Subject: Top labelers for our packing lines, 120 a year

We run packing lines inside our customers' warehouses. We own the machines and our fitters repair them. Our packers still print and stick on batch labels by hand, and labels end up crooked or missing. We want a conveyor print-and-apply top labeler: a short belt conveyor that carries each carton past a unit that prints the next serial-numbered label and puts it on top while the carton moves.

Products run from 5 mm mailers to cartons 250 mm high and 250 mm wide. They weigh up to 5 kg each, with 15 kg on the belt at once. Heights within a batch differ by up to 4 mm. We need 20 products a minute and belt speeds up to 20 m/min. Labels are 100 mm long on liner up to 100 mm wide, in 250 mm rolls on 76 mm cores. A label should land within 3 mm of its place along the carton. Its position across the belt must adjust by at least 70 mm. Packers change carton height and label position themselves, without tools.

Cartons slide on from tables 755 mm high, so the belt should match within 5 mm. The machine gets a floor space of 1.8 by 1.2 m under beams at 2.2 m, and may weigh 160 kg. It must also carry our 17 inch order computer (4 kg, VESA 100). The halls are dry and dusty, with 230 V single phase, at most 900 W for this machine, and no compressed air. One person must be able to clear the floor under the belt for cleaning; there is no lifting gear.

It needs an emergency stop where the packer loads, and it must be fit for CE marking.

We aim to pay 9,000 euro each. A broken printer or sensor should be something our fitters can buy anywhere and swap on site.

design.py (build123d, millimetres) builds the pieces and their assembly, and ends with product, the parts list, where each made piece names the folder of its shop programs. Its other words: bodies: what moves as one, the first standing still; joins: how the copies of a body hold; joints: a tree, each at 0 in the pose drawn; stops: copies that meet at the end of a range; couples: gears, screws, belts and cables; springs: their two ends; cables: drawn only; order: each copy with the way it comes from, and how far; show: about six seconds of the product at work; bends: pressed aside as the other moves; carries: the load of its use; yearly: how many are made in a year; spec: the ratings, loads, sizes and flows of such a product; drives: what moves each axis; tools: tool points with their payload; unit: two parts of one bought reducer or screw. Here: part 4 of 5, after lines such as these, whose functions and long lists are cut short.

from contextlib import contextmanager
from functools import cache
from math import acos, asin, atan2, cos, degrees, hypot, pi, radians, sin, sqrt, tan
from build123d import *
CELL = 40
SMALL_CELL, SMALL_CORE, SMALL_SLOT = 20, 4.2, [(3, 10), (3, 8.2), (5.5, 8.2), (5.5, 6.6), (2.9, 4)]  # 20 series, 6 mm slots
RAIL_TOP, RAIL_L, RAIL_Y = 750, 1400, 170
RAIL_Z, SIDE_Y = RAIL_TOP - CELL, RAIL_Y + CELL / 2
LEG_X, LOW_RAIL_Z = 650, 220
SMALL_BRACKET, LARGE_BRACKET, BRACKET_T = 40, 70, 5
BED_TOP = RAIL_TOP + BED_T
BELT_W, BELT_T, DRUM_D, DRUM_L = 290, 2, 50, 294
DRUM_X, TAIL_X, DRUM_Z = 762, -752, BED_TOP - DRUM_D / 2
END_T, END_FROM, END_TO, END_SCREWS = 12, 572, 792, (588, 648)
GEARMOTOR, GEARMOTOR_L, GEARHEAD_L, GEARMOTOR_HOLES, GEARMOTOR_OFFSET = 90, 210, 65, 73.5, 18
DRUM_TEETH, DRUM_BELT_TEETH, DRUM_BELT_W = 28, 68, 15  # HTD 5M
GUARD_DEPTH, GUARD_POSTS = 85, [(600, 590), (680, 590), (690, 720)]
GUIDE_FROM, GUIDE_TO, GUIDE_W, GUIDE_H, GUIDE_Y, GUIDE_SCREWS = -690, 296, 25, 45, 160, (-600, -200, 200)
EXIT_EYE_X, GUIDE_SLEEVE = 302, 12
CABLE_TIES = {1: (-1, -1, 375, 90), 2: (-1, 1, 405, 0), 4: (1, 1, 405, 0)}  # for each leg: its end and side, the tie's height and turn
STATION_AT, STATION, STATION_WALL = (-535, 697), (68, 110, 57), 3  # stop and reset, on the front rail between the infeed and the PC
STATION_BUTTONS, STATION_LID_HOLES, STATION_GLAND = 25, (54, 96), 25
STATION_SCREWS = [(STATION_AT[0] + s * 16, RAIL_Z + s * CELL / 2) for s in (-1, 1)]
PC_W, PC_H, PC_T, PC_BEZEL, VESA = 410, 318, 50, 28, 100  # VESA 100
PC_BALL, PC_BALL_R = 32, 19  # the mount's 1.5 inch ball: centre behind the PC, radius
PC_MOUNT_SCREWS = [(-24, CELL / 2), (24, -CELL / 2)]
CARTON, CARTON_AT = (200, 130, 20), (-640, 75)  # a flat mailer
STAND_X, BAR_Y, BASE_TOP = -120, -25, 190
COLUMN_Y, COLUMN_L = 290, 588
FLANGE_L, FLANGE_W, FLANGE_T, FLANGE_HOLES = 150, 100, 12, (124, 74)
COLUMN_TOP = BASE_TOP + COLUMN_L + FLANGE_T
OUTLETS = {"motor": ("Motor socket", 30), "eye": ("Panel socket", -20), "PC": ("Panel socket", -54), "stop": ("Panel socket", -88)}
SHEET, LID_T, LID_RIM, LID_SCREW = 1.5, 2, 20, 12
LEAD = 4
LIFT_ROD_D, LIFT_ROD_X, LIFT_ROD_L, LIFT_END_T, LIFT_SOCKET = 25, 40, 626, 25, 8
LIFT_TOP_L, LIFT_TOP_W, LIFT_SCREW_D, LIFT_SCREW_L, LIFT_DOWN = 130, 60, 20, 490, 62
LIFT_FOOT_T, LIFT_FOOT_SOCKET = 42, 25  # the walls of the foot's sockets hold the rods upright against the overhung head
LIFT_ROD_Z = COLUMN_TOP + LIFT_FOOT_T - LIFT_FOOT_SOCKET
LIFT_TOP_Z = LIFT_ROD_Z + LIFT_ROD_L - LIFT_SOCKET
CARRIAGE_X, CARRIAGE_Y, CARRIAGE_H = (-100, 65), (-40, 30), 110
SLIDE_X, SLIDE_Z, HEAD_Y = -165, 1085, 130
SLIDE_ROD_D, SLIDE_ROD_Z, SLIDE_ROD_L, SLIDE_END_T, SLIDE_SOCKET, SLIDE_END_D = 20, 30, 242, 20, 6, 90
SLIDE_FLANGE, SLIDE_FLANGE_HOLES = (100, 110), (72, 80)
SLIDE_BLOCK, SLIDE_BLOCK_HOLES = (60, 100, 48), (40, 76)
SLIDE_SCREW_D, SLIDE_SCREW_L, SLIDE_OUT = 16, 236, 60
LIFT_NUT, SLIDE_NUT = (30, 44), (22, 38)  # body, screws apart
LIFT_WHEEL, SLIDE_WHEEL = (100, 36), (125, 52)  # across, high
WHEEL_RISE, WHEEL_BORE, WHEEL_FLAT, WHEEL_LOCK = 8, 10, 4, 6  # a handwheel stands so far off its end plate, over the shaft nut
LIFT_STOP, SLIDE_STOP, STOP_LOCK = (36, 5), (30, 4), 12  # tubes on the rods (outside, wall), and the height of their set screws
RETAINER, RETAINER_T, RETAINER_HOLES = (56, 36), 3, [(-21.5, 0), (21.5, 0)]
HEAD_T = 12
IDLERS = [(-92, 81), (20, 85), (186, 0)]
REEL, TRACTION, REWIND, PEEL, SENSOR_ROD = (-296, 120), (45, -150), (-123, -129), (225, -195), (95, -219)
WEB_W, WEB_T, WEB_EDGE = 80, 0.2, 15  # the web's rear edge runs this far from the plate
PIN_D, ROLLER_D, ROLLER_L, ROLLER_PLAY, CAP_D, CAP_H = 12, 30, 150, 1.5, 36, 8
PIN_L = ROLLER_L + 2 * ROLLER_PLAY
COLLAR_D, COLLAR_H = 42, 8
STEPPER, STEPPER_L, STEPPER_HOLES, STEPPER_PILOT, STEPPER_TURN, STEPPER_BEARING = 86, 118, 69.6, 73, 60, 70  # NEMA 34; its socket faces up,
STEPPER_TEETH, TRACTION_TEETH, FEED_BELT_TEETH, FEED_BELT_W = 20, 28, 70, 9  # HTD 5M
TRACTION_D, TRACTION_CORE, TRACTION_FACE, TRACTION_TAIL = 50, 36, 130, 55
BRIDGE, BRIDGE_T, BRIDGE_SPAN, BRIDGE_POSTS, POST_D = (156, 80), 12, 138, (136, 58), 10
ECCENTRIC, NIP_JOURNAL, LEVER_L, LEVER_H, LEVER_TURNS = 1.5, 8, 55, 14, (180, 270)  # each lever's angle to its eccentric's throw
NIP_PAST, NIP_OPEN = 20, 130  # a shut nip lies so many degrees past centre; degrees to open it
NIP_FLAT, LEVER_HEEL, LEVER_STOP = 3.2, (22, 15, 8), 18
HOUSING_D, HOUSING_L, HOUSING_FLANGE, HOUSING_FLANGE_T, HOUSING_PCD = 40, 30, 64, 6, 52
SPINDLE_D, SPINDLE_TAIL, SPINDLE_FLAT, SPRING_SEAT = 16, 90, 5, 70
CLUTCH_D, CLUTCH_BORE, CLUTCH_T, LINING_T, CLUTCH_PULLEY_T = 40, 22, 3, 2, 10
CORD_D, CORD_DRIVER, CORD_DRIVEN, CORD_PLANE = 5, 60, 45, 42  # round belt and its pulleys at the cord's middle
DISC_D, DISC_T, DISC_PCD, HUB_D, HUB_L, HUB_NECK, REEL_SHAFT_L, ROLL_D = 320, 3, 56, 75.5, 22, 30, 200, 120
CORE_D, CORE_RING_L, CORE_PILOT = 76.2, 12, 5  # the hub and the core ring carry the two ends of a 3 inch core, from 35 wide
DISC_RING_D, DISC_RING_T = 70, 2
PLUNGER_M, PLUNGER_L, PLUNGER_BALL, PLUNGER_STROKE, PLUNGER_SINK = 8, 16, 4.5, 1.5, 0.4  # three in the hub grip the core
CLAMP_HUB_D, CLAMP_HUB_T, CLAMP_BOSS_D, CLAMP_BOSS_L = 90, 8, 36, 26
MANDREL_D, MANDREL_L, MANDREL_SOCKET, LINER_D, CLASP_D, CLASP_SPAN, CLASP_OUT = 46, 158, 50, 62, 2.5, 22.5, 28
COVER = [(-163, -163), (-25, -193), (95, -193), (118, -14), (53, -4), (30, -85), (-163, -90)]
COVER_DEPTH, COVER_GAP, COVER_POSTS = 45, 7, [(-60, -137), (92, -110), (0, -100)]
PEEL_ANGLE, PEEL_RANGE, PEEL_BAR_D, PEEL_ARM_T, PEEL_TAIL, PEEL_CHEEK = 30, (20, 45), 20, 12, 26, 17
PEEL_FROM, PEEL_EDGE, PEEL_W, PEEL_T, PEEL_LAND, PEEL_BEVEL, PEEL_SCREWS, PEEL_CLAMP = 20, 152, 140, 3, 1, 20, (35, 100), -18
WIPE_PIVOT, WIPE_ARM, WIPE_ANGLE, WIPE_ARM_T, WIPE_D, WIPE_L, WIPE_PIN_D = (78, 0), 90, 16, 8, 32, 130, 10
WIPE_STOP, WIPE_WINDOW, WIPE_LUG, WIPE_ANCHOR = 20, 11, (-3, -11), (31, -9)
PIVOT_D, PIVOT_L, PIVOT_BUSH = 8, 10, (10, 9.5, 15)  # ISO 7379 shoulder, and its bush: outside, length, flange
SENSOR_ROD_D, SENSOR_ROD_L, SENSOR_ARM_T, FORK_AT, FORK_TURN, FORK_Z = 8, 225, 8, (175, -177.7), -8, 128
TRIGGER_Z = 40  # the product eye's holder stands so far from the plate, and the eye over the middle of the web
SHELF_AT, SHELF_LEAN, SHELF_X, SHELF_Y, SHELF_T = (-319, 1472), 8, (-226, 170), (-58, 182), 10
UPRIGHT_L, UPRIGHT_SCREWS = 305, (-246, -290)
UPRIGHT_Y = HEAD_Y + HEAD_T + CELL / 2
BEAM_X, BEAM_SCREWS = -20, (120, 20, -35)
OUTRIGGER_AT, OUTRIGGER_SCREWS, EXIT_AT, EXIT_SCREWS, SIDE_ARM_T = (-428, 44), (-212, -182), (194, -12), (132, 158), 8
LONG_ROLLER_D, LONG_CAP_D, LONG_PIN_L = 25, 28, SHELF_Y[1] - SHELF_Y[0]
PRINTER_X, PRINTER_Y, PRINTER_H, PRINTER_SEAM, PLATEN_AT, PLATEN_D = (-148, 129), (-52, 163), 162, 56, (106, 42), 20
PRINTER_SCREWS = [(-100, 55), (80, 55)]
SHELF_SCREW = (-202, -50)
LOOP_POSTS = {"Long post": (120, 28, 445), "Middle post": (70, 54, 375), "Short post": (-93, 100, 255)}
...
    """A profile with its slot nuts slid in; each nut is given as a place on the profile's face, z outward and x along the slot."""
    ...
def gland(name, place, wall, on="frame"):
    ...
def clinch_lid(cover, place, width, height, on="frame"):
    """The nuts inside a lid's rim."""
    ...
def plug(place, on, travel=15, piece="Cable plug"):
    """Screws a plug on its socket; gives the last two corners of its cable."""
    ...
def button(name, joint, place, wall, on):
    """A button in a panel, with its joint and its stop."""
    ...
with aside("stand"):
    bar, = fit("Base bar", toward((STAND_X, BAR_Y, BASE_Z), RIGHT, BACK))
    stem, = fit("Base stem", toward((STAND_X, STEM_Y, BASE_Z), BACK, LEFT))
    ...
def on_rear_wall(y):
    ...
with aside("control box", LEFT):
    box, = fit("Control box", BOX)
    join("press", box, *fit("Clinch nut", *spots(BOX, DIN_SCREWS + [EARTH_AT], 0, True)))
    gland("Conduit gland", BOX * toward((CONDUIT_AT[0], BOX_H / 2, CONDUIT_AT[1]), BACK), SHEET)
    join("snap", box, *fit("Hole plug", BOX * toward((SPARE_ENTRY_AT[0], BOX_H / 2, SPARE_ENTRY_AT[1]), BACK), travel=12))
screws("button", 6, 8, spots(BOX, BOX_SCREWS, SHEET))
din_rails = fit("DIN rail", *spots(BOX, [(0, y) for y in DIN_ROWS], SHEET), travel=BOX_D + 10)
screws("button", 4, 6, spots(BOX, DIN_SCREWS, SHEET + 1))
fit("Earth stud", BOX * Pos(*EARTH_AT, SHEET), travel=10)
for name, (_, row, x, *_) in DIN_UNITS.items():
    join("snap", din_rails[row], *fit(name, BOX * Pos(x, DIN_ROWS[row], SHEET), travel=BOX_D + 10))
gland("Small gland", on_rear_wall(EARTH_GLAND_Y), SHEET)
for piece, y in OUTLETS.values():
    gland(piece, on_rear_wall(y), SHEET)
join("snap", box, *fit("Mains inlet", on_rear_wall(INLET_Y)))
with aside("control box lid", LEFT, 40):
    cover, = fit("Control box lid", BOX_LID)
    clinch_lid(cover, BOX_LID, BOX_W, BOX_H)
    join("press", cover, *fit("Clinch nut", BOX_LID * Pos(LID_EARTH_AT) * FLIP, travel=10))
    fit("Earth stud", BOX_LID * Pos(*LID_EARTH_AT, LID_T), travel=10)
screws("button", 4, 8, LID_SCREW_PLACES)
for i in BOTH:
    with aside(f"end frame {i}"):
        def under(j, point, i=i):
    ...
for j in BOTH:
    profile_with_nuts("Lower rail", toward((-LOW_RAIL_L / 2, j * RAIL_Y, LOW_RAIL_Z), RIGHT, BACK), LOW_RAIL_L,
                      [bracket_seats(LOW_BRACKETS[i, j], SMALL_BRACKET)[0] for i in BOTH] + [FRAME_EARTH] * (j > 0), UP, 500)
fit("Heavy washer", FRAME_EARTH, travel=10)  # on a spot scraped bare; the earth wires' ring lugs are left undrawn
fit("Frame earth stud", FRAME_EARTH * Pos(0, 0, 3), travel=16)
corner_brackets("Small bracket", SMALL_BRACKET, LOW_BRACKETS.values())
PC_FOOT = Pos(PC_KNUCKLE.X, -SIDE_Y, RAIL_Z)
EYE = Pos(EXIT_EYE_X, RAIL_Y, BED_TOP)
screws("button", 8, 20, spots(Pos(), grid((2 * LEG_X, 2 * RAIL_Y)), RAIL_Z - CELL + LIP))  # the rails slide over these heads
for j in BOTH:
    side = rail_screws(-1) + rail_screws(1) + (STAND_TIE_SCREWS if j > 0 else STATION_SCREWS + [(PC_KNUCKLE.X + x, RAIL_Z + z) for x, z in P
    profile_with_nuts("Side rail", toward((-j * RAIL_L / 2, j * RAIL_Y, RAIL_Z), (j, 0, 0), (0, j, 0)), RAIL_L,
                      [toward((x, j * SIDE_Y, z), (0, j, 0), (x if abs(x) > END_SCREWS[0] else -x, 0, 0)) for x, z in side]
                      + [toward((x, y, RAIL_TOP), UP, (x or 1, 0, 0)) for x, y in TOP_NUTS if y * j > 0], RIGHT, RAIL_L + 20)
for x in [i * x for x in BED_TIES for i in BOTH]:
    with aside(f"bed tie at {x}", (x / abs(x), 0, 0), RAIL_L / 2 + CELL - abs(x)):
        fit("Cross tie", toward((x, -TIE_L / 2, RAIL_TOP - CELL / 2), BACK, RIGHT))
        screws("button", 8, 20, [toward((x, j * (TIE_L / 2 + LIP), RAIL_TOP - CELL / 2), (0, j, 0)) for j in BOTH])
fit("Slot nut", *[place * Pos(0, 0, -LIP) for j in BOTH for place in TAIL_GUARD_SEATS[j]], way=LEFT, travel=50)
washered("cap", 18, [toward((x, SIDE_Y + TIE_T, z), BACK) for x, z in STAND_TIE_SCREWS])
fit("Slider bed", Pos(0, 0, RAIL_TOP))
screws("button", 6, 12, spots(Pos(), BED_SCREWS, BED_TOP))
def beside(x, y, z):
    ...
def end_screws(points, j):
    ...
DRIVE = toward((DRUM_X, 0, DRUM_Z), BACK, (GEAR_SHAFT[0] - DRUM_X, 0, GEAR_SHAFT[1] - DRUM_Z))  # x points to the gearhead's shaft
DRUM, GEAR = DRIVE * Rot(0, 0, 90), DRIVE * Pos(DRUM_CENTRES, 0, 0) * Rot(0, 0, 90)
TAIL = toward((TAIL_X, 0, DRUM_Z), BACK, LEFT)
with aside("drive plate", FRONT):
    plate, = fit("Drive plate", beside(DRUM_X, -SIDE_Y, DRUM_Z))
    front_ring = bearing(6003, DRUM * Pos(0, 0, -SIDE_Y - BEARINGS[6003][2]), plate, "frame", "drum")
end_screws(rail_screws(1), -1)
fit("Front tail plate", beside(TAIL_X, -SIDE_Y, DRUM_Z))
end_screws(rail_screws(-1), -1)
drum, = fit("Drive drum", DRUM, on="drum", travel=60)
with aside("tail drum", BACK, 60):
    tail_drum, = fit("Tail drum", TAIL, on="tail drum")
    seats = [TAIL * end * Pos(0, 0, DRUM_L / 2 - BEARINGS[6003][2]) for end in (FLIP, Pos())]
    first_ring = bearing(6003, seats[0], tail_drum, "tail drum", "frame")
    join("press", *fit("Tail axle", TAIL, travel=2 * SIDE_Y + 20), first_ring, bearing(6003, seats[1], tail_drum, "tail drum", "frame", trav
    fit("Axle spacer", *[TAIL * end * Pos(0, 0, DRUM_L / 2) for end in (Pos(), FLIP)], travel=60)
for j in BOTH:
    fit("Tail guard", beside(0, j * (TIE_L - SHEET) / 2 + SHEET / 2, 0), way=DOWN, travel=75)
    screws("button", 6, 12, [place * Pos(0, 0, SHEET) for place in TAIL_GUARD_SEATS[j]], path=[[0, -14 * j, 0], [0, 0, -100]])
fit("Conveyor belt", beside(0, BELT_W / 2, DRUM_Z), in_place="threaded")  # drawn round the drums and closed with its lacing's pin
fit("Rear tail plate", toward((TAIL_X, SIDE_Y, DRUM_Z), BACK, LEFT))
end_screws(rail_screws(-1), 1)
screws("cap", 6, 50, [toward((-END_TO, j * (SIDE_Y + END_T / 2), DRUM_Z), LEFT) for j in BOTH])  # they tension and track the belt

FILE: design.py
with aside("motor plate", BACK, 240):
    plate, = fit("Motor plate", beside(DRUM_X, SIDE_Y + END_T, DRUM_Z))
    rear_ring = bearing(6003, DRUM * Pos(0, 0, SIDE_Y), plate, "frame", "drum", DOWN)
    geared = toward((GEAR_SHAFT[0], SIDE_Y, GEAR_SHAFT[1]), BACK, RIGHT)
    fit_unit(*[(name, geared, "frame") for name in ("Gearhead", "Conveyor motor", "Motor cowl")], ("Gearmotor shaft", GEAR * Pos(0, 0, SIDE_Y), "gearmotor shaft"), way=FRONT, travel=60)
    washered("cap", 25, [toward((x, SIDE_Y + END_T, z), BACK) for x, z in grid((GEARMOTOR_HOLES,) * 2, GEAR_CENTRE)])
join("press", drum, front_ring, rear_ring)
end_screws(rail_screws(1), 1)

for shaft, body in ((DRUM, "drum"), (GEAR, "gearmotor shaft")):
    pulley = shaft * Pos(0, 0, SIDE_Y + END_T + 1)
    fit("Drum pulley", pulley, on=body)
    set_screw(5, 8, pulley * Pos(0, 0, pulley_face(DRUM_BELT_W) + 5), 6.5, body)
fit("Drum belt", DRIVE * Pos(0, 0, SIDE_Y + END_T + 3.5), in_place="wound")  # it slides on slack with its pulleys
fit("Guard standoff", *[toward((x, SIDE_Y + END_T, z), BACK) for x, z in GUARD_POSTS], travel=12)
GUARD_Y = SIDE_Y + END_T + GUARD_DEPTH + SHEET
with aside("drive guard", BACK):  # TIG tacks
    join("weld", *fit("Drive guard", beside(DRUM_X, GUARD_Y, DRUM_Z)), *fit("Guard lip", beside(DRUM_X, SIDE_Y + END_T + 1, DRUM_Z)))
screws("button", 5, 10, [toward((x, GUARD_Y, z), BACK) for x, z in GUARD_POSTS])
hinge("drum", "frame", DRUM)
hinge("gearmotor shaft", "frame", GEAR * Pos(0, 0, SIDE_Y))
hinge("tail drum", "frame", TAIL)

# Side guide, and the eye that counts the labelled cartons out
fit("Side guide", Pos(GUIDE_FROM, GUIDE_Y, BED_TOP))
fit("Guide sleeve", *spots(Pos(), [(x, RAIL_Y) for x in GUIDE_SCREWS], BED_TOP), travel=GUIDE_H + 5)
washered("cap", 25, spots(Pos(), [(x, RAIL_Y) for x in GUIDE_SCREWS], BED_TOP + GUIDE_SLEEVE), travel=GUIDE_H)
with aside("exit eye"):
    fit("Eye bracket", EYE)
    fit("Product eye", EYE * Pos(LID_T, 0, 0), way=RIGHT)
    screws("cap", 3, 10, [EYE * toward((0, *hole), LEFT) for hole in EYE_HOLES])
screws("button", 6, 12, [EYE * Pos(20, 0, LID_T)])
EXIT_EYE_PLUG = plug(EYE * Pos(LID_T, 0, 0) * Pos(EYE_SOCKET), "frame", piece="Small plug")

# Emergency stop and reset, facing the operator where the cartons are laid on
STATION_BACK = beside(STATION_AT[0], -SIDE_Y, STATION_AT[1])
STATION_FACE, STATION_INLET = STATION_BACK * Pos(0, 0, STATION[2] + STATION_WALL), STATION_BACK * toward((0, -STATION[1] / 2, STATION_GLAND), FRONT)
with aside("station box", FRONT):
    fit("Station box", STATION_BACK)
    gland("Small gland", STATION_INLET, STATION_WALL)
screws("button", 6, 14, spots(STATION_BACK, from_axis(STATION_SCREWS, STATION_AT), STATION_WALL), travel=STATION[2])
with aside("station lid", FRONT):
    fit("Station lid", STATION_BACK * Pos(0, 0, STATION[2]))
    button("Stop button", "front stop button", STATION_FACE * Pos(0, STATION_BUTTONS), STATION_WALL, "frame")
    button("Reset button", "reset button", STATION_FACE * Pos(0, -STATION_BUTTONS), STATION_WALL, "frame")
screws("button", 4, 10, spots(STATION_FACE, grid(STATION_LID_HOLES)))


# Lift and cross slide
def screw_drive(name, face, angle, plate, wheel, on, travel):
    """The shaft nut holds a lead screw in its bearing, and the handwheel only turns it; face is the end plate's outer face, and the handle stands at the angle."""
    body, height, top = f"{name.lower()} screw", wheel[1], face * Rot(0, 0, angle)
    hub, reach = top * Pos(0, 0, WHEEL_RISE), WHEEL_RISE + height
    join("press", f"{name} screw-1", bearing(6001, top * Pos(0, 0, -BEARINGS[6001][2]), plate, on, body, travel=reach))
    fit("Shaft nut", top, on=body, travel=reach)
    fit("Bearing retainer", face, on=on, travel=reach)
    screws("button", 4, 10, spots(face, RETAINER_HOLES, RETAINER_T), on)
    fit_unit((f"{name} handwheel", hub, body), (f"{name} handwheel ring", hub * Pos(0, 0, height - 9), body), way=way_of(top), travel=height)
    fit("Large washer M5", hub * Pos(0, 0, height - 14), on=body, travel=20)
    screws("button", 5, 10, [hub * Pos(0, 0, height - 12.8)], body)
    set_screw(5, 10, hub * Pos(0, 0, WHEEL_LOCK), WHEEL_FLAT, body)
    hinge(body, on, top, range=[mm * 360 / LEAD for mm in travel], holds_by=[f"{name} nut-1", f"{name} screw-1"])


LIFT = Pos(STAND_X, COLUMN_Y, 0)
LIFT_TOP = LIFT * Pos(0, 0, LIFT_TOP_Z + LIFT_END_T)
with aside("lift rods"):
    fit("Lift foot", LIFT * Pos(0, 0, COLUMN_TOP))
    fit("Lift rod", *spots(LIFT, LIFT_RODS, LIFT_ROD_Z))
    screws("cap", 8, 25, spots(LIFT, LIFT_RODS, COLUMN_TOP + 8.5, True))
screws("cap", 8, 25, spots(LIFT, grid(FLANGE_HOLES), COLUMN_TOP + 14))
stop = LIFT * Pos(*LIFT_RODS[1], COLUMN_TOP + LIFT_FOOT_T)
fit("Lift stop", stop, travel=LIFT_ROD_L)
set_screw(5, 5, stop * Pos(0, 0, STOP_LOCK), LIFT_ROD_D / 2)
CARRIAGE = LIFT * Pos(0, 0, SLIDE_Z)
with aside("carriage", UP, 500):
    carriage, = fit("Carriage", CARRIAGE, on="carriage")
    join("press", carriage, *fit("Lift bush", *[CARRIAGE * end * Pos(x, y, CARRIAGE_H / 2 - 25) for end in (Pos(), FLIP) for x, y in LIFT_RODS], on="carriage"))
    nut = CARRIAGE * Pos(0, 0, -CARRIAGE_H / 2) * Rot(0, 0, 90) * FLIP
    fit_unit(("Lift nut", nut, "carriage"), ("Lift screw", LIFT_TOP * Pos(0, 0, -BEARINGS[6001][2]), "lift screw"), way=DOWN, travel=500)
    screws("cap", 5, 16, spots(nut, [(s * LIFT_NUT[1] / 2, 0) for s in BOTH], 6), "carriage")
fit("Clamping lever", CARRIAGE * toward((LIFT_ROD_X + LIFT_ROD_D / 2 + 16, 0, 0), RIGHT, DOWN), on="carriage", travel=20)
top, = fit("Lift top", LIFT * Pos(0, 0, LIFT_TOP_Z), travel=80)
screws("cap", 8, 25, spots(LIFT_TOP, LIFT_RODS, -8.5))
screw_drive("Lift", LIFT_TOP, 0, top, LIFT_WHEEL, "frame", (-LIFT_UP, LIFT_DOWN))
SLIDE_BACK = beside(SLIDE_X, SLIDE_FLANGE_Y + SLIDE_END_T, SLIDE_Z)
with aside("slide rods", FRONT):
    fit("Slide flange", SLIDE_BACK, on="carriage")
    fit("Slide rod", *spots(SLIDE_BACK, SLIDE_RODS, SLIDE_END_T - SLIDE_SOCKET), on="carriage")
    screws("cap", 8, 20, spots(SLIDE_BACK, SLIDE_RODS, 8.5, True), "carriage")
screws("cap", 8, 25, spots(SLIDE_BACK, grid(SLIDE_FLANGE_HOLES), 11), "carriage")

# Head
HEAD = beside(SLIDE_X, HEAD_Y, SLIDE_Z)
SLIDE_FRONT, SLIDE_HANDLE = beside(SLIDE_X, SLIDE_END_Y - SLIDE_END_T, SLIDE_Z), 240
FEED = HEAD * Pos(STEPPER_AT) * Rot(0, 0, STEPPER_BEARING + 180) * FLIP  # z points to the rear, x to the traction roller
STEPPER_SHAFT, TRACTION_BACK = FEED * Rot(0, 0, 90), FEED * Pos(FEED_CENTRES, 0, 0) * Rot(0, 0, 90)
PEELER = HEAD * Pos(PEEL) * Rot(0, 0, -PEEL_ANGLE)
PEEL_FRONT = PEEL_W + 1
PIVOT_SEAT = PEEL_FRONT + 1.6  # the shoulder stands on a steel washer
WIPE_ARM_Z = PIVOT_SEAT + (PIVOT_L - PIVOT_BUSH[1]) / 2 + 1  # on the bush's flange, in the middle of its end play
WIPER = PEELER * Pos(*WIPE_PIVOT, WIPE_ARM_Z) * Rot(0, 0, WIPE_ANGLE)
WIPE_SPRING_Z = WIPE_ARM_Z + WIPE_ARM_T + 6


def from_behind(points, through=HEAD_T):
    return spots(HEAD, points, -through, True)


def bushed_roller(piece, place, length, body, on, collars=(), travel=None):
    """A roller with its two bushes and its web collars, slid onto a pin that starts at the place."""
    with aside(body, way_of(place), travel or length + 10):
        shell, = fit(piece, place * Pos(0, 0, ROLLER_PLAY), on=body)
        for z in reversed(collars):
            fit("Web collar", place * Pos(0, 0, z), on=body, way=way_of(place, DOWN), travel=z + 20)
            set_screw(3, 6, place * Pos(0, 0, z + COLLAR_H / 2), ROLLER_D / 2, body)
        join("press", shell, *fit("Roller bush", place * Pos(0, 0, ROLLER_PLAY) * FLIP, place * Pos(0, 0, ROLLER_PLAY + length), on=body, travel=15))
    hinge(body, on, place * Pos(0, 0, ROLLER_PLAY + length / 2))


def roller_end(piece, place):
    fit(piece, place, on="head")
    screws("sunk", 6, 20, [place * Pos(0, 0, CAP_H)], "head")


def spindle_unit(name, place, start, travel):
    """Built on the bench and bolted on from behind. The front bearing is pressed onto the shaft by its inner ring and into the housing by its outer, the rear one by both."""
    body, back, width = name.lower(), place * Rot(0, 0, start) * FLIP, BEARINGS[6001][2]
    with aside(f"{body} spindle", BACK, travel):
        shaft, = fit(f"{name} shaft", place, on=body)
        outer, inner = fit_unit(("Bearing 6001 outer", back, "head"), ("Bearing 6001 inner", back, body), way=BACK, travel=SPINDLE_TAIL + 5)
        fit("Bearing spacer", back * Pos(0, 0, width), on=body, travel=SPINDLE_TAIL)
        housing, = fit("Bearing housing", back, on="head", travel=SPINDLE_TAIL + 5)
        join("press", housing, outer)
        join("press", shaft, inner, bearing(6001, back * Pos(0, 0, HOUSING_L - width), housing, "head", body, travel=SPINDLE_TAIL))
    screws("cap", 5, 16, spots(back, ring(HOUSING_PCD, start=0), HEAD_T + HOUSING_FLANGE_T), "head")


def spring_stack(place, body, z, *layers):
    """Rings threaded on a spindle's tail from z on, each as (piece, thickness), then washer and nut."""
    for piece, t in (*layers, ("Washer M10", 2), ("Lock nut M10", 0)):
        fit(piece, place * FLIP * Pos(0, 0, z), on=body, travel=70)
        z += t


def cross_clamp(place, way, travel):
    fit("Cross clamp", place, on="head", way=way, travel=travel)
    set_screw(5, 6, place * Rot(0, 0, 180), PIN_D / 2, "head")


def clamped(piece, clamp, start, way, travel):
    """A rod in a cross clamp's second bore; way is 1 or -1 along the clamp's y."""
    place = clamp * toward((CLAMP_OFFSET, -way * start, 0), (0, way, 0))
    fit(piece, place, on="head", travel=travel)
    set_screw(5, 6, clamp * Pos(CLAMP_OFFSET, 0, 0), PIN_D / 2, "head")
    return place


REEL_AT, REWIND_AT = HEAD * Pos(REEL), HEAD * Pos(REWIND)
with aside("head", FRONT, 260):
    plate, = fit("Head plate", HEAD * Pos(0, 0, -HEAD_T), on="head")
    PEEL_PINS = fit("Dowel", *spots(HEAD, PEEL_STOPS, -10), on="head")
    join("press", plate, *PEEL_PINS)
    join("glue", plate, *fit("Sensor rod", HEAD * Pos(*SENSOR_ROD, -HEAD_T), on="head"))  # retaining compound

    rear_ring = bearing(6001, HEAD * Pos(*TRACTION, -BEARINGS[6001][2]), plate, "head", "traction")
    with aside("traction roller", FRONT, 80):
        shaft, = fit("Traction shaft", TRACTION_BACK * FLIP, on="traction")
        join("glue", shaft, *fit("Traction sleeve", HEAD * Pos(*TRACTION, (BRIDGE_SPAN - TRACTION_FACE) / 2), on="traction", travel=150))
    eccentrics = [HEAD * Pos(p) * Rot(0, 0, a) for p, a in zip(NIP_PIVOTS, THROWS)]
    for k, place in enumerate(eccentrics, 1):
        fit("Nip eccentric", place, on=f"nip lever {k}")
        bushed_roller("Nip roller", place * Pos(ECCENTRIC, 0, 0), BRIDGE_SPAN - 2 * ROLLER_PLAY, f"nip roller {k}", f"nip lever {k}", travel=180)
    fit("Bridge post", *spots(HEAD, grid(BRIDGE_POSTS, TRACTION)), on="head")
    screws("cap", 5, 25, from_behind(grid(BRIDGE_POSTS, TRACTION)), "head")
    BRIDGE_AT = HEAD * Pos(*TRACTION, BRIDGE_SPAN)
    with aside("bridge", FRONT):
        bridge, = fit("Bridge plate", BRIDGE_AT, on="head")
        LEVER_PINS = fit("Dowel", *spots(HEAD, LEVER_STOPS, BRIDGE_SPAN), on="head", way=BACK)
        join("press", bridge, *LEVER_PINS)
        join("press", shaft, rear_ring, bearing(6001, BRIDGE_AT, bridge, "head", "traction", DOWN))
    screws("cap", 5, 16, spots(BRIDGE_AT, grid(BRIDGE_POSTS), 6.5), "head")
    for k, (place, angle) in enumerate(zip(eccentrics, LEVER_TURNS), 1):
        hub, body = place * Pos(0, 0, BRIDGE_SPAN + BRIDGE_T + 0.5), f"nip lever {k}"
        fit("Wave washer", hub * Pos(0, 0, -0.5), on=body)
        with aside(body, FRONT, 30):
            join("press", *fit("Nip lever", hub * Rot(0, 0, -angle), on=body), *fit("Insert M4", hub * toward((9.6, 0, LEVER_H / 2), RIGHT), on=body, travel=10))
        set_screw(4, 6, hub * Pos(0, 0, LEVER_H / 2), NIP_FLAT, body)
        hinge(body, "head", place * Pos(0, 0, BRIDGE_SPAN / 2), range=[-NIP_OPEN, 0], holds_by=[f"Wave washer-{k}", "Bridge plate-1"])

    # stepper, belts and rewind
    stepper = HEAD * Pos(STEPPER_AT) * Rot(0, 0, STEPPER_TURN)
    fit_unit(*[(f"Stepper {name}", stepper * FLIP, "head") for name in ("flange", "stator", "cap")], ("Stepper shaft", STEPPER_SHAFT, "stepper shaft"), way=FRONT, travel=180)
    washered("button", 30, from_behind(STEPPER_SCREWS), "head")
    fit("Lock nut M6", *spots(stepper, grid((STEPPER_HOLES,) * 2), 9), on="head", travel=STEPPER_L)
    STEPPER_PLUG = plug(stepper * FLIP * toward(STEPPER_SOCKET, RIGHT), "head")
    for piece, place, body, length, radius in (("Stepper pulley", STEPPER_SHAFT, "stepper shaft", 6, 6), ("Traction pulley", TRACTION_BACK, "traction", 8, SPINDLE_FLAT)):
        fit(piece, place * Pos(0, 0, HEAD_T + 1), on=body, travel=50)
        set_screw(5, length, place * Pos(0, 0, HEAD_T + 6 + pulley_face(FEED_BELT_W)), radius, body)
    fit("Feed belt", FEED * Pos(0, 0, HEAD_T + 3.5), on="head", in_place="wound")  # it slides on slack with its pulleys
    driver = TRACTION_BACK * Pos(0, 0, CORD_PLANE - CLUTCH_PULLEY_T / 2)
    fit("Rewind driver", driver, on="traction")
    set_screw(5, 8, driver * Pos(0, 0, CLUTCH_PULLEY_T + 4), SPINDLE_FLAT, "traction")
    spindle_unit("Rewind", REWIND_AT, 0, MANDREL_SOCKET + 10)
    fit("Spacer ring", REWIND_AT * FLIP * Pos(0, 0, HOUSING_L), on="rewind", travel=70)
    CLUTCH = REWIND_AT * FLIP * Pos(0, 0, HOUSING_L + PULLEY_SPACER)
    with aside("clutch pulley", BACK, 70):
        pulley, = fit("Clutch pulley", CLUTCH, on="clutch")
        join("glue", "Rewind shaft-1", bearing(6001, CLUTCH, pulley, "clutch", "rewind", DOWN))  # retaining compound
        join("glue", pulley, *fit("Friction disc", CLUTCH * Pos(0, 0, CLUTCH_PULLEY_T), on="clutch"))
    spring_stack(REWIND_AT, "rewind", CLUTCH_PLATE_AT, ("Clutch plate", CLUTCH_T), ("Clutch spring", CLUTCH_SPRING_L))
    fit("Rewind belt", HEAD * toward((*TRACTION, -CORD_PLANE), UP, (REWIND[0] - TRACTION[0], REWIND[1] - TRACTION[1], 0)), on="head", in_place="wound")  # stretched on
    CLASP_SIDE = REWIND_AT * Rot(0, 0, 265)
    mandrel = CLASP_SIDE * Pos(0, 0, 2)
    fit("Rewind mandrel", mandrel, on="rewind", travel=60)
    set_screw(6, 12, mandrel * Pos(0, 0, 8) * Rot(0, 0, 180), SPINDLE_D / 2, "rewind")
    join("clamp", "Rewind mandrel-1", *fit("Liner clasp", mandrel * Pos(0.25, 0, MANDREL_L + CLASP_OUT), on="rewind", travel=160))
    fit("Cover standoff", *from_behind(COVER_POSTS), on="head", travel=12)
    cover = HEAD * Pos(0, 0, -HEAD_T - COVER_DEPTH - SHEET)
    with aside("belt cover", BACK, 90):  # spot welds
        wall = cover * toward((*COVER[4], SHEET), UP, (*from_axis([COVER[5]], COVER[4])[0], 0)) * Pos(5, 0, 0)
        join("weld", *fit("Belt cover", cover, on="head"), *fit("Cover wall", wall, on="head"))
    screws("button", 5, 10, from_behind(COVER_POSTS, HEAD_T + COVER_DEPTH + SHEET), "head")

    # slide block, with the cross slide's screw in its nut
    guide = HEAD * Pos(0, 0, -HEAD_T) * FLIP
    with aside("slide block", BACK):
        block_, = fit("Slide block", guide, on="head")
        join("press", block_, *fit("Slide bush", *spots(guide, SLIDE_RODS), on="head", travel=55), *fit("Slide bush", *spots(guide, SLIDE_RODS, SLIDE_BLOCK[2] - 20), on="head"))
    screws("cap", 6, 50, spots(guide, grid(SLIDE_BLOCK_HOLES), 39), "head")
    fit_unit(("Slide nut", HEAD, "head"), ("Slide screw", SLIDE_FRONT * Rot(0, 0, SLIDE_HANDLE) * Pos(0, 0, -BEARINGS[6001][2]), "slide screw"), way=FRONT, travel=260)
    screws("cap", 5, 16, spots(HEAD, [(s * SLIDE_NUT[1] / 2, 0) for s in BOTH], 6), "head")

    # idlers
    fit("Idler pin", *spots(HEAD, IDLERS), on="head")
    screws("cap", 6, 25, from_behind(IDLERS), "head")
    for k, point in enumerate(IDLERS, 1):
        bushed_roller("Idler roller", HEAD * Pos(point), ROLLER_L, f"idler {k}", "head", [WEB_EDGE - COLLAR_H - 0.4] + [WEB_EDGE + WEB_W + 0.4] * (k == 3))
        roller_end("Idler cap", HEAD * Pos(*point, PIN_L))

    # peel plate on its two split arms, and the sprung wipe roller
    fit("Peel bar", PEELER, on="head")
    screws("cap", 8, 30, from_behind([PEEL]), "head")
    with aside("peel plate", FRONT, 160):
        fit("Peel plate", PEELER * toward((0, PEEL_BAR_D / 2, 1 + PEEL_W / 2), FRONT, RIGHT), on="peel")
        peel_arms = fit("Peel arm", *[PEELER * Pos(0, 0, z) for z in (1, PEEL_FRONT - PEEL_ARM_T)], on="peel", way=way_of(PEELER, FRONT))
        screws("button", 4, 10, [PEELER * toward((x, PEEL_BAR_D / 2, 1 + PEEL_W / 2 + z), BACK) for x, z in PEEL_HOLES], "peel")
        screws("cap", 5, 25, [PEELER * toward((PEEL_CLAMP, 11.5, z + PEEL_ARM_T / 2), BACK) for z in (1, PEEL_FRONT - PEEL_ARM_T)], "peel")
        WIPE_PIN, = fit("Dowel", PEELER * Pos(WIPE_PIVOT[0] - WIPE_STOP, WIPE_PIVOT[1], PEEL_FRONT - PEEL_ARM_T), on="peel")
        join("press", peel_arms[1], WIPE_PIN)
        fit("Long spring post", PEELER * Pos(*WIPE_ANCHOR, PEEL_FRONT), on="peel", travel=10)
        axle = WIPER * Pos(WIPE_ARM, 0, 0) * FLIP
        fit("Large washer M6", PEELER * Pos(*WIPE_PIVOT, PEEL_FRONT), on="peel", travel=10)
        with aside("wipe arm", FRONT, 160):
            join("press", *fit("Wipe arm", WIPER, on="wipe arm"), *fit("Pivot bush", WIPER * FLIP, on="wipe arm", travel=15))
            fit("Wipe pin", axle, on="wipe arm")
            screws("button", 5, 16, [WIPER * Pos(WIPE_ARM, 0, WIPE_ARM_T)], "wipe arm")
            fit("Wipe roller", axle * Pos(0, 0, 0.5), on="wipe roller", travel=140)
            fit("Large washer M5", axle * Pos(0, 0, WIPE_L + 1), on="wipe arm")
            screws("button", 5, 10, [axle * Pos(0, 0, WIPE_L + 2.2)], "wipe arm")
            fit("Short spring post", WIPER * Pos(*WIPE_LUG, WIPE_ARM_T), on="wipe arm", travel=10)
        fit("Shoulder screw", PEELER * Pos(*WIPE_PIVOT, PIVOT_SEAT), on="peel", travel=25)
        WIPE_SPRING = PEELER * toward((*WIPE_ANCHOR, WIPE_SPRING_Z), (WIPE_LUG_AT[0] - WIPE_ANCHOR[0], WIPE_LUG_AT[1] - WIPE_ANCHOR[1], 0)) * Pos(0, 0, 2.3)
        fit("Wipe spring", WIPE_SPRING, on="peel", way=way_of(PEELER, FRONT))  # hooked over the two posts

    # the product eye looks down on the belt ahead of the peel edge, and starts each label; the gap sensor ends it
    holder = HEAD * Pos(*SENSOR_ROD, TRIGGER_Z)
    TRIGGER = holder * Pos(0, 0, SENSOR_ARM_T) * Rot(0, -90, 0)
    with aside("product eye", FRONT, 200):
        fit("Eye holder", holder, on="head")
        fit("Product eye", TRIGGER, on="head", way=FRONT)
        screws("cap", 3, 14, spots(holder, TRIGGER_HOLES, 0, True), "head")
    set_screw(4, 6, holder * Pos(0, 0, SENSOR_ARM_T / 2) * Rot(0, 0, -90), SENSOR_ROD_D / 2, "head")
    TRIGGER_PLUG = plug(TRIGGER * Pos(EYE_SOCKET), "head", piece="Small plug")
    FORK = HEAD * Pos(*FORK_AT, FORK_Z) * Rot(0, 0, FORK_TURN)
    with aside("gap sensor", FRONT, 170):
        fit("Sensor arm", HEAD * Pos(*SENSOR_ROD, FORK_Z), on="head")
        fit("Gap sensor", FORK, on="head", way=BACK)
        screws("cap", 3, 14, spots(FORK, [(0, -3), (0, 9)], SENSOR_ARM_T), "head")
    set_screw(4, 6, HEAD * Pos(*SENSOR_ROD, FORK_Z + SENSOR_ARM_T / 2) * Rot(0, 0, -90), SENSOR_ROD_D / 2, "head")
    GAP_PLUG = plug(FORK * toward(GAP_SOCKET, BACK), "head", piece="Small plug")

stop = HEAD * Pos(*SLIDE_RODS[1], SLIDE_OUT) * Rot(0, 0, 90)
fit("Slide stop", stop, on="carriage", travel=140)
set_screw(4, 5, stop * Pos(0, 0, STOP_LOCK), SLIDE_ROD_D / 2, "carriage")
SLIDE_END = beside(SLIDE_X, SLIDE_END_Y, SLIDE_Z)
end, = fit("Slide end", SLIDE_END, on="carriage", travel=90)
screws("cap", 8, 20, spots(SLIDE_END, SLIDE_RODS, SLIDE_END_T - 8.5), "carriage")
screw_drive("Slide", SLIDE_FRONT, SLIDE_HANDLE, end, SLIDE_WHEEL, "carriage", (-SLIDE_OUT, SLIDE_IN))

# Buffer loop: posts, the two loop sensors, guide rollers and web brake
for name, (x, y, _) in reversed(LOOP_POSTS.items()):
    foot = HEAD * Pos(x, y, -HEAD_T - POST_FOOT[2])
    fit("Post foot", foot, on="head", way=BACK)
    screws("cap", 5, 35, spots(foot, [(s * POST_FOOT_SCREWS[0] / 2, POST_FOOT_SCREWS[1]) for s in BOTH], 0, True), "head")
    fit(name, HEAD * toward((x, y, POST_Z), BACK), on="head", travel=60)
    lock = HEAD * Pos(x, y + POST_FOOT_LOCK, POST_Z)
    if name == "Long post":
        fit("Star knob", lock * toward((PIN_D / 2 + 20, 0, 0), RIGHT), on="head", travel=22)
    else:
        set_screw(6, 12, lock, PIN_D / 2, "head")
# The sensor that looks sideways is set to 125: it sees a full loop, and pauses the printer. The one that looks up is set to 120:
# it loses a short loop, and holds the next carton. Between the two lie 125 of web, and 100 more before the loop is taut.
LOOP_PLUGS = []
for post, y, side, across in (("Short post", LOOP_FULL_Y, 1, BACK), ("Middle post", LOOP_SHORT_Y, -1, RIGHT)):
    x = LOOP_POSTS[post][0]
    clamp = HEAD * toward((x, y, POST_Z), BACK, (side, 0, 0))
    cross_clamp(clamp, UP, 320)
    clamped("Sensor stub", clamp, CLAMP[1] / 2, -side, 30)
    holder = HEAD * toward((x + side * CLAMP_OFFSET, y, WEB_EDGE + WEB_W / 2), UP, across)
    cross_clamp(holder, FRONT, 40)
    sensor = clamped("Loop sensor", holder, 25, -side, 45)
    LOOP_PLUGS.append(plug(sensor * Pos(0, 0, SOCKET_H) * FLIP, "head"))


def on_long_post(piece, y, side):
    """A pin in its cross clamp, slid down the long post."""
    clamp = HEAD * toward((LOOP_POSTS["Long post"][0], y, POST_Z), BACK, (side, 0, 0))
    with aside(f"{piece.lower()} at {y}", UP, 400):
        fit("Cross clamp", clamp, on="head")
        axle = clamped(piece, clamp, CLAMP[1] / 2, -side, 30)
    set_screw(5, 6, clamp * Rot(0, 0, 180), PIN_D / 2, "head")
    return axle


def guide_roller(k, side):
    axle = on_long_post("Guide pin", GUIDE_ROLLERS[k - 1], side)
    bushed_roller("Idler roller", axle * Pos(0, 0, CLAMP[1]), ROLLER_L, f"guide roller {k}", "head")
    roller_end("Idler cap", axle * Pos(0, 0, CLAMP[1] + PIN_L))


guide_roller(2, -1)
on_long_post("Brake anvil", ANVIL_Y, -1)
clamp = HEAD * toward((LOOP_POSTS["Long post"][0], BRAKE_Y, POST_Z), BACK, RIGHT)
cross_clamp(clamp, UP, 400)
BRAKE = HEAD * Pos(*BRAKE_BAR, POST_Z - CLAMP[1] / 2) * Rot(0, 0, -BRAKE_LEAN)
LEAF = BRAKE * toward((BRAKE_FLAT, 0, LEAF_MIDDLE), RIGHT, FRONT)
with aside("web brake", FRONT, BRAKE_L):
    fit("Brake bar", BRAKE, on="head")
    leaf, = fit("Brake leaf", LEAF, on="head")
    screws("button", 4, 8, spots(LEAF, [(0, y) for y in LEAF_SCREWS], LEAF_T), "head")
    join("glue", leaf, *fit("Brake pad", LEAF * Pos(-ANVIL_ALONG, 0, -LEAF_DROP) * FLIP, on="head", travel=10))
set_screw(5, 6, clamp * Pos(CLAMP_OFFSET, 0, 0), PIN_D / 2, "head")
guide_roller(1, 1)

# Printer on its shelf
SHELF = Pos(SHELF_AT[0], 0, SHELF_AT[1]) * Rot(0, SHELF_LEAN, 0)
profile_with_nuts("Upright", SHELF * toward((0, UPRIGHT_Y, -SHELF_T - UPRIGHT_L), UP, FRONT), UPRIGHT_L,
                  [SHELF * toward((s * CELL / 2, HEAD_Y + HEAD_T, z), FRONT, UP) for s in BOTH for z in UPRIGHT_SCREWS], BACK, 30, "head")
screws("cap", 6, 16, spots(HEAD, UPRIGHT_HOLES, BRACKET_T - HEAD_T), "head")


def on_shelf_edge(y, point=(0, 0)):
    return SHELF * beside(point[0], y, point[1])


with aside("shelf", UP, 200):
    fit("Shelf", SHELF * Pos(0, 0, -SHELF_T), on="head")
    fit("Shelf beam", SHELF * toward((BEAM_X, SHELF_Y[0], -SHELF_T - SMALL_CELL / 2), BACK, UP), on="head", way=way_of(SHELF, DOWN))
    screws("sunk", 5, 30, spots(SHELF, [(BEAM_X, y) for y in BEAM_SCREWS]), "head")
    screws("cap", 5, 10, spots(SHELF, [SHELF_SCREW]), "head")
    rear = on_shelf_edge(SHELF_Y[1] + SIDE_ARM_T)
    for piece, holes, point, body in (("Outrigger", OUTRIGGER_SCREWS, OUTRIGGER_AT, "outrigger roller"), ("Exit bracket", EXIT_SCREWS, EXIT_AT, "exit roller")):
        fit(piece, rear, on="head", way=BACK)
        screws("cap", 5, 20, spots(rear, [(x, -SHELF_T / 2) for x in holes], 0, True), "head")
        fit("Long pin", on_shelf_edge(SHELF_Y[1], point), on="head")
        screws("cap", 6, 20, spots(rear, [point], 0, True), "head")
        bushed_roller("Long roller", on_shelf_edge(SHELF_Y[1], point), LONG_PIN_L - 2 * ROLLER_PLAY, body, "head")
    roller_end("Outrigger cap", on_shelf_edge(SHELF_Y[0], OUTRIGGER_AT))
    front = on_shelf_edge(SHELF_Y[0])
    fit("Exit bracket", front, on="head")
    screws("cap", 5, 20, spots(front, [(x, -SHELF_T / 2) for x in EXIT_SCREWS], SIDE_ARM_T), "head")
    screws("cap", 6, 20, spots(front, [EXIT_AT], SIDE_ARM_T), "head")

BENCHES[-1][-1]["from"] = way_of(SHELF)
screws("sunk", 8, 25, spots(SHELF, [(s * CELL / 2, UPRIGHT_Y) for s in BOTH]), "head")
PLATEN = SHELF * toward((PLATEN_AT[0], PRINTER_PATH[0] - 9.9, PLATEN_AT[1]), BACK)
fit_unit(*[(f"Printer {name}", SHELF, "head") for name in ("base", "lid", "front", "latch")], ("Printer platen", PLATEN, "platen"), way=way_of(SHELF))
screws("cap", 4, 18, spots(SHELF, PRINTER_SCREWS, -SHELF_T, True), "head")
ADAPTER_AT = SHELF * toward(PRINTER_SOCKET, BACK, RIGHT)
join("glue", "Printer base-1", *fit("Printer adapter", ADAPTER_AT, on="head"))  # double-sided tape
PRINTER_PLUG = plug(ADAPTER_AT * Pos(0, 0, ADAPTER[2]), "head")

# Reel
spindle_unit("Reel", REEL_AT, 90, REEL_SHAFT_L + 10)
join("glue", "Bearing housing-2", *fit("Drag washer", REEL_AT * FLIP * Pos(0, 0, HOUSING_L), on="head", travel=70))
spring_stack(REEL_AT, "reel", DRAG_PLATE_AT, ("Clutch plate", CLUTCH_T), ("Drag spring", DRAG_SPRING_L))
with aside("reel hub", FRONT, REEL_SHAFT_L + 10):
    fit("Reel hub", REEL_AT * Pos(0, 0, WEB_EDGE), on="reel")
    for angle in PLUNGER_ANGLES:
        nose = REEL_AT * toward((*polar(HUB_D / 2 - PLUNGER_SINK, angle), WEB_EDGE + HUB_L / 2), (*polar(1, angle), 0))
        pressed = nose * Pos(0, 0, (CORE_D - HUB_D) / 2 + PLUNGER_SINK - PLUNGER_STROKE)  # the core holds the ball in by half of its stroke
        fit_unit(("Plunger body", nose, "reel"), ("Plunger ball", pressed, "reel"), way=way_of(nose), travel=20)
    fit("Reel disc", REEL_AT * Pos(0, 0, WEB_EDGE - DISC_T), on="reel", way=BACK)
    fit("Disc ring", REEL_AT * Pos(0, 0, WEB_EDGE - DISC_T - DISC_RING_T), on="reel", way=BACK)
    screws("button", 4, 12, spots(REEL_AT, ring(DISC_PCD), WEB_EDGE - DISC_T - DISC_RING_T, True), "reel")
set_screw(5, 6, REEL_AT * Pos(0, 0, 7.5), SPINDLE_D / 2, "reel")
fit("Label roll", REEL_AT * Pos(0, 0, WEB_EDGE), on="reel", travel=REEL_SHAFT_L)
outer = REEL_AT * Pos(0, 0, WEB_EDGE + WEB_W + 0.5 + DISC_T)
with aside("outer disc", FRONT, 120):
    fit("Clamp hub", outer, on="reel")
    fit("Reel disc", outer * Pos(0, 0, -DISC_T), on="reel", way=BACK)
    fit("Core ring", outer * Pos(0, 0, -DISC_T - CORE_RING_L), on="reel", way=BACK)
    screws("cap", 4, 20, spots(outer, ring(DISC_PCD), CLAMP_HUB_T), "reel")
fit("Clamping lever", outer * toward((0, SPINDLE_D / 2 + 16, CLAMP_HUB_T + CLAMP_BOSS_L - 10), BACK, LEFT), on="reel", travel=20)

# Touchscreen, with a second stop button on its back for whoever sets the lift
ARM_BACK = HEAD * Pos(0, 0, -HEAD_T - ARM_T)
with aside("screen arm", BACK, 30):
    arm, = fit("Screen arm", ARM_BACK, on="head")
    fit("Screen bar", ARM_BACK * Pos(ARM_X, 0, -ARM_T), on="head", way=BACK)
    join("press", arm, *fit("Dowel", ARM_BACK * Pos(ARM_X, ARM_JOINT + ARM_DOWEL, -ARM_T), on="head"))
    screws("cap", 6, 16, [ARM_BACK * Pos(ARM_X, ARM_JOINT, 6)], "head")
screws("cap", 6, 20, spots(HEAD, ARM_SCREWS), "head")
LID = ARM_BACK * Pos(SCREEN_AT)
STOP_BUTTON, SCREEN_OUTLET = LID * Pos(STOP_AT) * FLIP, LID * Pos(SCREEN_GLAND) * FLIP
with aside("screen lid", FRONT):
    clinch_lid(*fit("Screen lid", LID, on="head"), LID, SCREEN_W, SCREEN_H, "head")
    gland("Large gland", SCREEN_OUTLET, LID_T, "head")
    button("Stop button", "stop button", STOP_BUTTON, LID_T, "head")
screws("button", 6, 12, spots(LID, LID_SCREWS, LID_T), "head")
CASE = LID * Pos(0, 0, SCREEN_D) * Rot(0, 180, 0)
TOUCH_AT = LID * Pos(0, HMI_RISE, SCREEN_D)
SCREEN_INLET = CASE * toward((-SCREEN_CONDUIT[0], -SCREEN_H / 2, SCREEN_CONDUIT[1]), FRONT)
with aside("screen case", FRONT):
    fit("Screen case", CASE, on="head")
    gland("Conduit gland", SCREEN_INLET, SHEET, "head")
    join("glue", *fit_unit(("Touchscreen", TOUCH_AT, "head"), ("Touchscreen mask", TOUCH_AT, "head"), ("Touchscreen display", TOUCH_AT * Pos(0, 0, 5), "head"), way=FRONT))
    fit("Screen clamp", TOUCH_AT, TOUCH_AT * Rot(0, 0, 180), on="head", way=BACK, travel=110)
    screws("button", 4, 10, spots(TOUCH_AT, [(s * 80, 0) for s in BOTH], -32, True), "head")
    TOUCH_PLUG = plug(TOUCH_AT * toward(TOUCH_SOCKET, DOWN), "head", 70)
screws("button", 4, 8, [CASE * toward(point, tuple(-v for v in way)) for point, way in lid_screws(SCREEN_W, SCREEN_H, SCREEN_D - LID_SCREW)], "head")

# Panel PC
fit_unit(("PC mount arm", PC_FOOT, "frame"), ("PC mount head", PC * Pos(0, 0, -PC_T), "frame"), way=FRONT)
screws("cap", 6, 16, [PC_FOOT * toward((x, -BRACKET_T, z), FRONT) for x, z in PC_MOUNT_SCREWS])
fit("Clamping lever", PC * toward((0, PC_BALL_R - 0.02 + 16, -PC_T - PC_BALL), BACK, LEFT), travel=20)
join("glue", *fit_unit(("Panel PC", PC, "frame"), ("Panel PC display", PC * Pos(0, 0, -0.8), "frame"), way=way_of(PC)))
screws("cap", 4, 10, spots(PC, grid((VESA, VESA)), -PC_T - 3, True))
PC_PLUG = plug(PC * toward(PC_SOCKET, DOWN), "frame")

# The conveyor's leads are plugged into the control box. With these, its earth wire and the stand tie's screws undone, it rolls out to the front on its castors.
BOX_PLUGS = {name: plug(on_rear_wall(y) * Pos(0, 0, SOCKET_FLANGE), "frame", piece=SOCKETS[piece][1])[::-1] for name, (piece, y) in OUTLETS.items()}
for leg, (i, j, z, angle) in CABLE_TIES.items():
    join("tie", f"Leg-{leg}", *fit("Cable tie", Pos(i * LEG_X, j * RAIL_Y, z) * Rot(0, 0, angle), in_place="tied"))

# The web is threaded, and a carton laid on the belt. The liner's roll is wound from the web as the machine runs; here it is put on
fit("Liner roll", CLASP_SIDE * Pos(0, 0, WEB_EDGE), on="rewind", travel=190)
fit("Label web", HEAD * Pos(0, 0, WEB_EDGE), on="head", in_place="threaded")
fit("Carton", Pos(*CARTON_AT, BED_TOP + BELT_T), on="carton")


def backward(place):
    """Turned so that a positive angle is clockwise for the operator."""
    return place * FLIP


hinge("traction", "head", TRACTION_BACK * Pos(0, 0, -BRIDGE_SPAN / 2))
hinge("stepper shaft", "head", STEPPER_SHAFT)
hinge("rewind", "head", backward(REWIND_AT) * Pos(0, 0, HOUSING_L / 2))
hinge("clutch", "rewind", CLUTCH * Pos(0, 0, BEARINGS[6001][2] / 2), holds_by=["Friction disc-1", "Clutch plate-1"])
hinge("reel", "head", backward(REEL_AT) * Pos(0, 0, HOUSING_L / 2), holds_by=["Clutch plate-2", "Drag washer-1"])
hinge("platen", "head", PLATEN * Pos(0, 0, 70))
hinge("peel", "head", backward(PEELER * Pos(0, 0, PEEL_FRONT / 2)), range=[a - PEEL_ANGLE for a in PEEL_RANGE], holds_by=["Peel arm-1", "Peel bar-1"])
hinge("wipe arm", "peel", WIPER * Pos(0, 0, WIPE_ARM_T / 2), range=[0, round(WIPE_SWING, 1)])
hinge("wipe roller", "wipe arm", WIPER * Pos(WIPE_ARM, 0, -WIPE_L / 2))
JOINTS[:0] = [
    {"name": "lift", "type": "slide", "on": "frame", "moves": "carriage", "at": neat(CARRIAGE.position), "axis": UP, "range": [-LIFT_DOWN, LIFT_UP], "holds_by": ["Lift nut-1", "Lift screw-1"]},
    {"name": "cross slide", "type": "slide", "on": "carriage", "moves": "head", "at": (SLIDE_X, HEAD_Y + HEAD_T + SLIDE_BLOCK[2] / 2, SLIDE_Z), "axis": BACK, "range": [-SLIDE_OUT, SLIDE_IN],
     "holds_by": ["Slide nut-1", "Slide screw-1"]},
    {"name": "carton", "type": "slide", "on": "frame", "moves": "carton", "at": (*CARTON_AT, BED_TOP + BELT_T), "axis": RIGHT, "range": [0, -2 * CARTON_AT[0]], "loose": True}]


@cache
def shape(piece):
    maker, *sizes = MAKERS[piece]
    return maker(*sizes)


def copies(piece):
    return [place * shape(piece) for place in PLACES[piece]]


if __name__ == "__main__":
    assembly = Compound(children=[
        *copies("Base bar"),  # Base bar
        *copies("Base stem"),  # Base stem
        *copies("Column"),  # Column
        *copies("Brace"),  # Brace
        *copies("Tube cap"),  # Tube cap
        *copies("Foot pad"),  # Foot pad
        *copies("Column flange"),  # Column flange
        *copies("Box bracket"),  # Box bracket
        *copies("Stand tie"),  # Stand tie
        *copies("Stand foot stud"),  # Stand foot stud
        *copies("Stand foot base"),  # Stand foot base
        *copies("Floor strap"),  # Floor strap
        *copies("Nut M16"),  # Nut M16
        *copies("Control box"),  # Control box
        *copies("Clinch nut"),  # Clinch nut
        *copies("Conduit gland"),  # Conduit gland
        *copies("Conduit gland nut"),  # Conduit gland nut
        *copies("Hole plug"),  # Hole plug
        *copies("Button screw M6x8"),  # Button screw M6x8
        *copies("DIN rail"),  # DIN rail
        *copies("Button screw M4x6"),  # Button screw M4x6
        *copies("Earth stud"),  # Earth stud
        *copies("Breaker"),  # Breaker
        *copies("Safety relay"),  # Safety relay
        *copies("Speed controller"),  # Speed controller
        *copies("Supply 24 V"),  # Supply 24 V
        *copies("Supply 48 V"),  # Supply 48 V
        *copies("Stepper drive"),  # Stepper drive
        *copies("PLC"),  # PLC
        *copies("Earth terminals"),  # Earth terminals
        *copies("Terminal row"),  # Terminal row
        *copies("Fuse terminals"),  # Fuse terminals
        *copies("Small gland"),  # Small gland
        *copies("Small gland nut"),  # Small gland nut
        *copies("Motor socket"),  # Motor socket
        *copies("Motor socket nut"),  # Motor socket nut
        *copies("Panel socket"),  # Panel socket
        *copies("Panel socket nut"),  # Panel socket nut
        *copies("Mains inlet"),  # Mains inlet
        *copies("Control box lid"),  # Control box lid
        *copies("Button screw M4x8"),  # Button screw M4x8
        *copies("Cross tie"),  # Cross tie
        *copies("Slot nut"),  # Slot nut
        *copies("Foot plate"),  # Foot plate
        *copies("Cap screw M6x18"),  # Cap screw M6x18
        *copies("Leg"),  # Leg
        *copies("Cap screw M8x25"),  # Cap screw M8x25
        *copies("Castor plate"),  # Castor plate
        *copies("Castor fork"),  # Castor fork
        *copies("Castor wheel"),  # Castor wheel
        *copies("Button screw M6x10"),  # Button screw M6x10
        *copies("Conveyor foot stud"),  # Conveyor foot stud
        *copies("Conveyor foot base"),  # Conveyor foot base
        *copies("Nut M12"),  # Nut M12
        *copies("Large bracket"),  # Large bracket
        *copies("Cap screw M6x16"),  # Cap screw M6x16
        *copies("Lower rail"),  # Lower rail
        *copies("Heavy washer"),  # Heavy washer
        *copies("Frame earth stud"),  # Frame earth stud
        *copies("Small bracket"),  # Small bracket
        *copies("Button screw M8x20"),  # Button screw M8x20
        *copies("Side rail"),  # Side rail
        *copies("Washer M6"),  # Washer M6
        *copies("Slider bed"),  # Slider bed
        *copies("Button screw M6x12"),  # Button screw M6x12
        *copies("Drive plate"),  # Drive plate
        *copies("Bearing 6003 outer"),  # Bearing 6003 outer
        *copies("Bearing 6003 inner"),  # Bearing 6003 inner
        *copies("Front tail plate"),  # Front tail plate
        *copies("Drive drum"),  # Drive drum
        *copies("Tail drum"),  # Tail drum
        *copies("Tail axle"),  # Tail axle
        *copies("Axle spacer"),  # Axle spacer
        *copies("Tail guard"),  # Tail guard
        *copies("Conveyor belt"),  # Conveyor belt
        *copies("Rear tail plate"),  # Rear tail plate
        *copies("Cap screw M6x50"),  # Cap screw M6x50
        *copies("Motor plate"),  # Motor plate
        *copies("Gearhead"),  # Gearhead
        *copies("Conveyor motor"),  # Conveyor motor
        *copies("Motor cowl"),  # Motor cowl
        *copies("Gearmotor shaft"),  # Gearmotor shaft
        *copies("Cap screw M6x25"),  # Cap screw M6x25
        *copies("Drum pulley"),  # Drum pulley
        *copies("Set screw M5x8"),  # Set screw M5x8
        *copies("Drum belt"),  # Drum belt
        *copies("Guard standoff"),  # Guard standoff
        *copies("Drive guard"),  # Drive guard
        *copies("Guard lip"),  # Guard lip
        *copies("Button screw M5x10"),  # Button screw M5x10
        *copies("Side guide"),  # Side guide
        *copies("Guide sleeve"),  # Guide sleeve
        *copies("Eye bracket"),  # Eye bracket
        *copies("Product eye"),  # Product eye
        *copies("Cap screw M3x10"),  # Cap screw M3x10
        *copies("Small plug"),  # Small plug
        *copies("Station box"),  # Station box
        *copies("Button screw M6x14"),  # Button screw M6x14
        *copies("Station lid"),  # Station lid
        *copies("Stop button body"),  # Stop button body
        *copies("Stop button head"),  # Stop button head
        *copies("Stop button nut"),  # Stop button nut
        *copies("Stop button contacts"),  # Stop button contacts
        *copies("Reset button body"),  # Reset button body
        *copies("Reset button head"),  # Reset button head
        *copies("Reset button nut"),  # Reset button nut
        *copies("Reset button contacts"),  # Reset button contacts
        *copies("Button screw M4x10"),  # Button screw M4x10
        *copies("Lift foot"),  # Lift foot
        *copies("Lift rod"),  # Lift rod
        *copies("Lift stop"),  # Lift stop
        *copies("Set screw M5x5"),  # Set screw M5x5
        *copies("Carriage"),  # Carriage
        *copies("Lift bush"),  # Lift bush
        *copies("Lift nut"),  # Lift nut
        *copies("Lift screw"),  # Lift screw
        *copies("Cap screw M5x16"),  # Cap screw M5x16
        *copies("Clamping lever"),  # Clamping lever
        *copies("Lift top"),  # Lift top
        *copies("Bearing 6001 outer"),  # Bearing 6001 outer
        *copies("Bearing 6001 inner"),  # Bearing 6001 inner
        *copies("Shaft nut"),  # Shaft nut
        *copies("Bearing retainer"),  # Bearing retainer
        *copies("Lift handwheel"),  # Lift handwheel
        *copies("Lift handwheel ring"),  # Lift handwheel ring
        *copies("Large washer M5"),  # Large washer M5
        *copies("Set screw M5x10"),  # Set screw M5x10
        *copies("Slide flange"),  # Slide flange
        *copies("Slide rod"),  # Slide rod
        *copies("Cap screw M8x20"),  # Cap screw M8x20
        *copies("Head plate"),  # Head plate
        *copies("Dowel"),  # Dowel
        *copies("Sensor rod"),  # Sensor rod
        *copies("Traction shaft"),  # Traction shaft
        *copies("Traction sleeve"),  # Traction sleeve
        *copies("Nip eccentric"),  # Nip eccentric
        *copies("Nip roller"),  # Nip roller
        *copies("Roller bush"),  # Roller bush
        *copies("Bridge post"),  # Bridge post
        *copies("Cap screw M5x25"),  # Cap screw M5x25
        *copies("Bridge plate"),  # Bridge plate
        *copies("Wave washer"),  # Wave washer
        *copies("Nip lever"),  # Nip lever
        *copies("Insert M4"),  # Insert M4
        *copies("Set screw M4x6"),  # Set screw M4x6
        *copies("Stepper flange"),  # Stepper flange
        *copies("Stepper stator"),  # Stepper stator
        *copies("Stepper cap"),  # Stepper cap
        *copies("Stepper shaft"),  # Stepper shaft
        *copies("Button screw M6x30"),  # Button screw M6x30
        *copies("Lock nut M6"),  # Lock nut M6
        *copies("Cable plug"),  # Cable plug
        *copies("Stepper pulley"),  # Stepper pulley
        *copies("Set screw M5x6"),  # Set screw M5x6
        *copies("Traction pulley"),  # Traction pulley
        *copies("Feed belt"),  # Feed belt
        *copies("Rewind driver"),  # Rewind driver
        *copies("Rewind shaft"),  # Rewind shaft
        *copies("Bearing spacer"),  # Bearing spacer
        *copies("Bearing housing"),  # Bearing housing
        *copies("Spacer ring"),  # Spacer ring
        *copies("Clutch pulley"),  # Clutch pulley
        *copies("Friction disc"),  # Friction disc
        *copies("Clutch plate"),  # Clutch plate
        *copies("Clutch spring"),  # Clutch spring
        *copies("Washer M10"),  # Washer M10
        *copies("Lock nut M10"),  # Lock nut M10
        *copies("Rewind belt"),  # Rewind belt
        *copies("Rewind mandrel"),  # Rewind mandrel
        *copies("Set screw M6x12"),  # Set screw M6x12
        *copies("Liner clasp"),  # Liner clasp
        *copies("Cover standoff"),  # Cover standoff
        *copies("Belt cover"),  # Belt cover
        *copies("Cover wall"),  # Cover wall
        *copies("Slide block"),  # Slide block
        *copies("Slide bush"),  # Slide bush
        *copies("Slide nut"),  # Slide nut
        *copies("Slide screw"),  # Slide screw
        *copies("Idler pin"),  # Idler pin
        *copies("Idler roller"),  # Idler roller
        *copies("Web collar"),  # Web collar
        *copies("Set screw M3x6"),  # Set screw M3x6
        *copies("Idler cap"),  # Idler cap
        *copies("Sunk screw M6x20"),  # Sunk screw M6x20
        *copies("Peel bar"),  # Peel bar
        *copies("Cap screw M8x30"),  # Cap screw M8x30
        *copies("Peel plate"),  # Peel plate
        *copies("Peel arm"),  # Peel arm
        *copies("Long spring post"),  # Long spring post
        *copies("Large washer M6"),  # Large washer M6
        *copies("Wipe arm"),  # Wipe arm
        *copies("Pivot bush"),  # Pivot bush
        *copies("Wipe pin"),  # Wipe pin
        *copies("Button screw M5x16"),  # Button screw M5x16
        *copies("Wipe roller"),  # Wipe roller
        *copies("Short spring post"),  # Short spring post
        *copies("Shoulder screw"),  # Shoulder screw
        *copies("Wipe spring"),  # Wipe spring
        *copies("Eye holder"),  # Eye holder
        *copies("Cap screw M3x14"),  # Cap screw M3x14
        *copies("Sensor arm"),  # Sensor arm
        *copies("Gap sensor"),  # Gap sensor
        *copies("Slide stop"),  # Slide stop
        *copies("Set screw M4x5"),  # Set screw M4x5
        *copies("Slide end"),  # Slide end
        *copies("Slide handwheel"),  # Slide handwheel
        *copies("Slide handwheel ring"),  # Slide handwheel ring
        *copies("Post foot"),  # Post foot
        *copies("Cap screw M5x35"),  # Cap screw M5x35
        *copies("Short post"),  # Short post
        *copies("Middle post"),  # Middle post
        *copies("Long post"),  # Long post
        *copies("Star knob"),  # Star knob
        *copies("Cross clamp"),  # Cross clamp
        *copies("Sensor stub"),  # Sensor stub
        *copies("Loop sensor"),  # Loop sensor
        *copies("Guide pin"),  # Guide pin
        *copies("Brake anvil"),  # Brake anvil
        *copies("Brake bar"),  # Brake bar
        *copies("Brake leaf"),  # Brake leaf
        *copies("Brake pad"),  # Brake pad
        *copies("Upright"),  # Upright
        *copies("Shelf"),  # Shelf
        *copies("Shelf beam"),  # Shelf beam
        *copies("Sunk screw M5x30"),  # Sunk screw M5x30
        *copies("Cap screw M5x10"),  # Cap screw M5x10
        *copies("Outrigger"),  # Outrigger
        *copies("Cap screw M5x20"),  # Cap screw M5x20
        *copies("Long pin"),  # Long pin
        *copies("Cap screw M6x20"),  # Cap screw M6x20
        *copies("Long roller"),  # Long roller
        *copies("Exit bracket"),  # Exit bracket
        *copies("Outrigger cap"),  # Outrigger cap
        *copies("Sunk screw M8x25"),  # Sunk screw M8x25
        *copies("Printer base"),  # Printer base
        *copies("Printer lid"),  # Printer lid
        *copies("Printer front"),  # Printer front
        *copies("Printer latch"),  # Printer latch
        *copies("Printer platen"),  # Printer platen
        *copies("Printer adapter"),  # Printer adapter
        *copies("Cap screw M4x18"),  # Cap screw M4x18
        *copies("Reel shaft"),  # Reel shaft
        *copies("Drag washer"),  # Drag washer
        *copies("Drag spring"),  # Drag spring
        *copies("Reel hub"),  # Reel hub
        *copies("Plunger body"),  # Plunger body
        *copies("Plunger ball"),  # Plunger ball
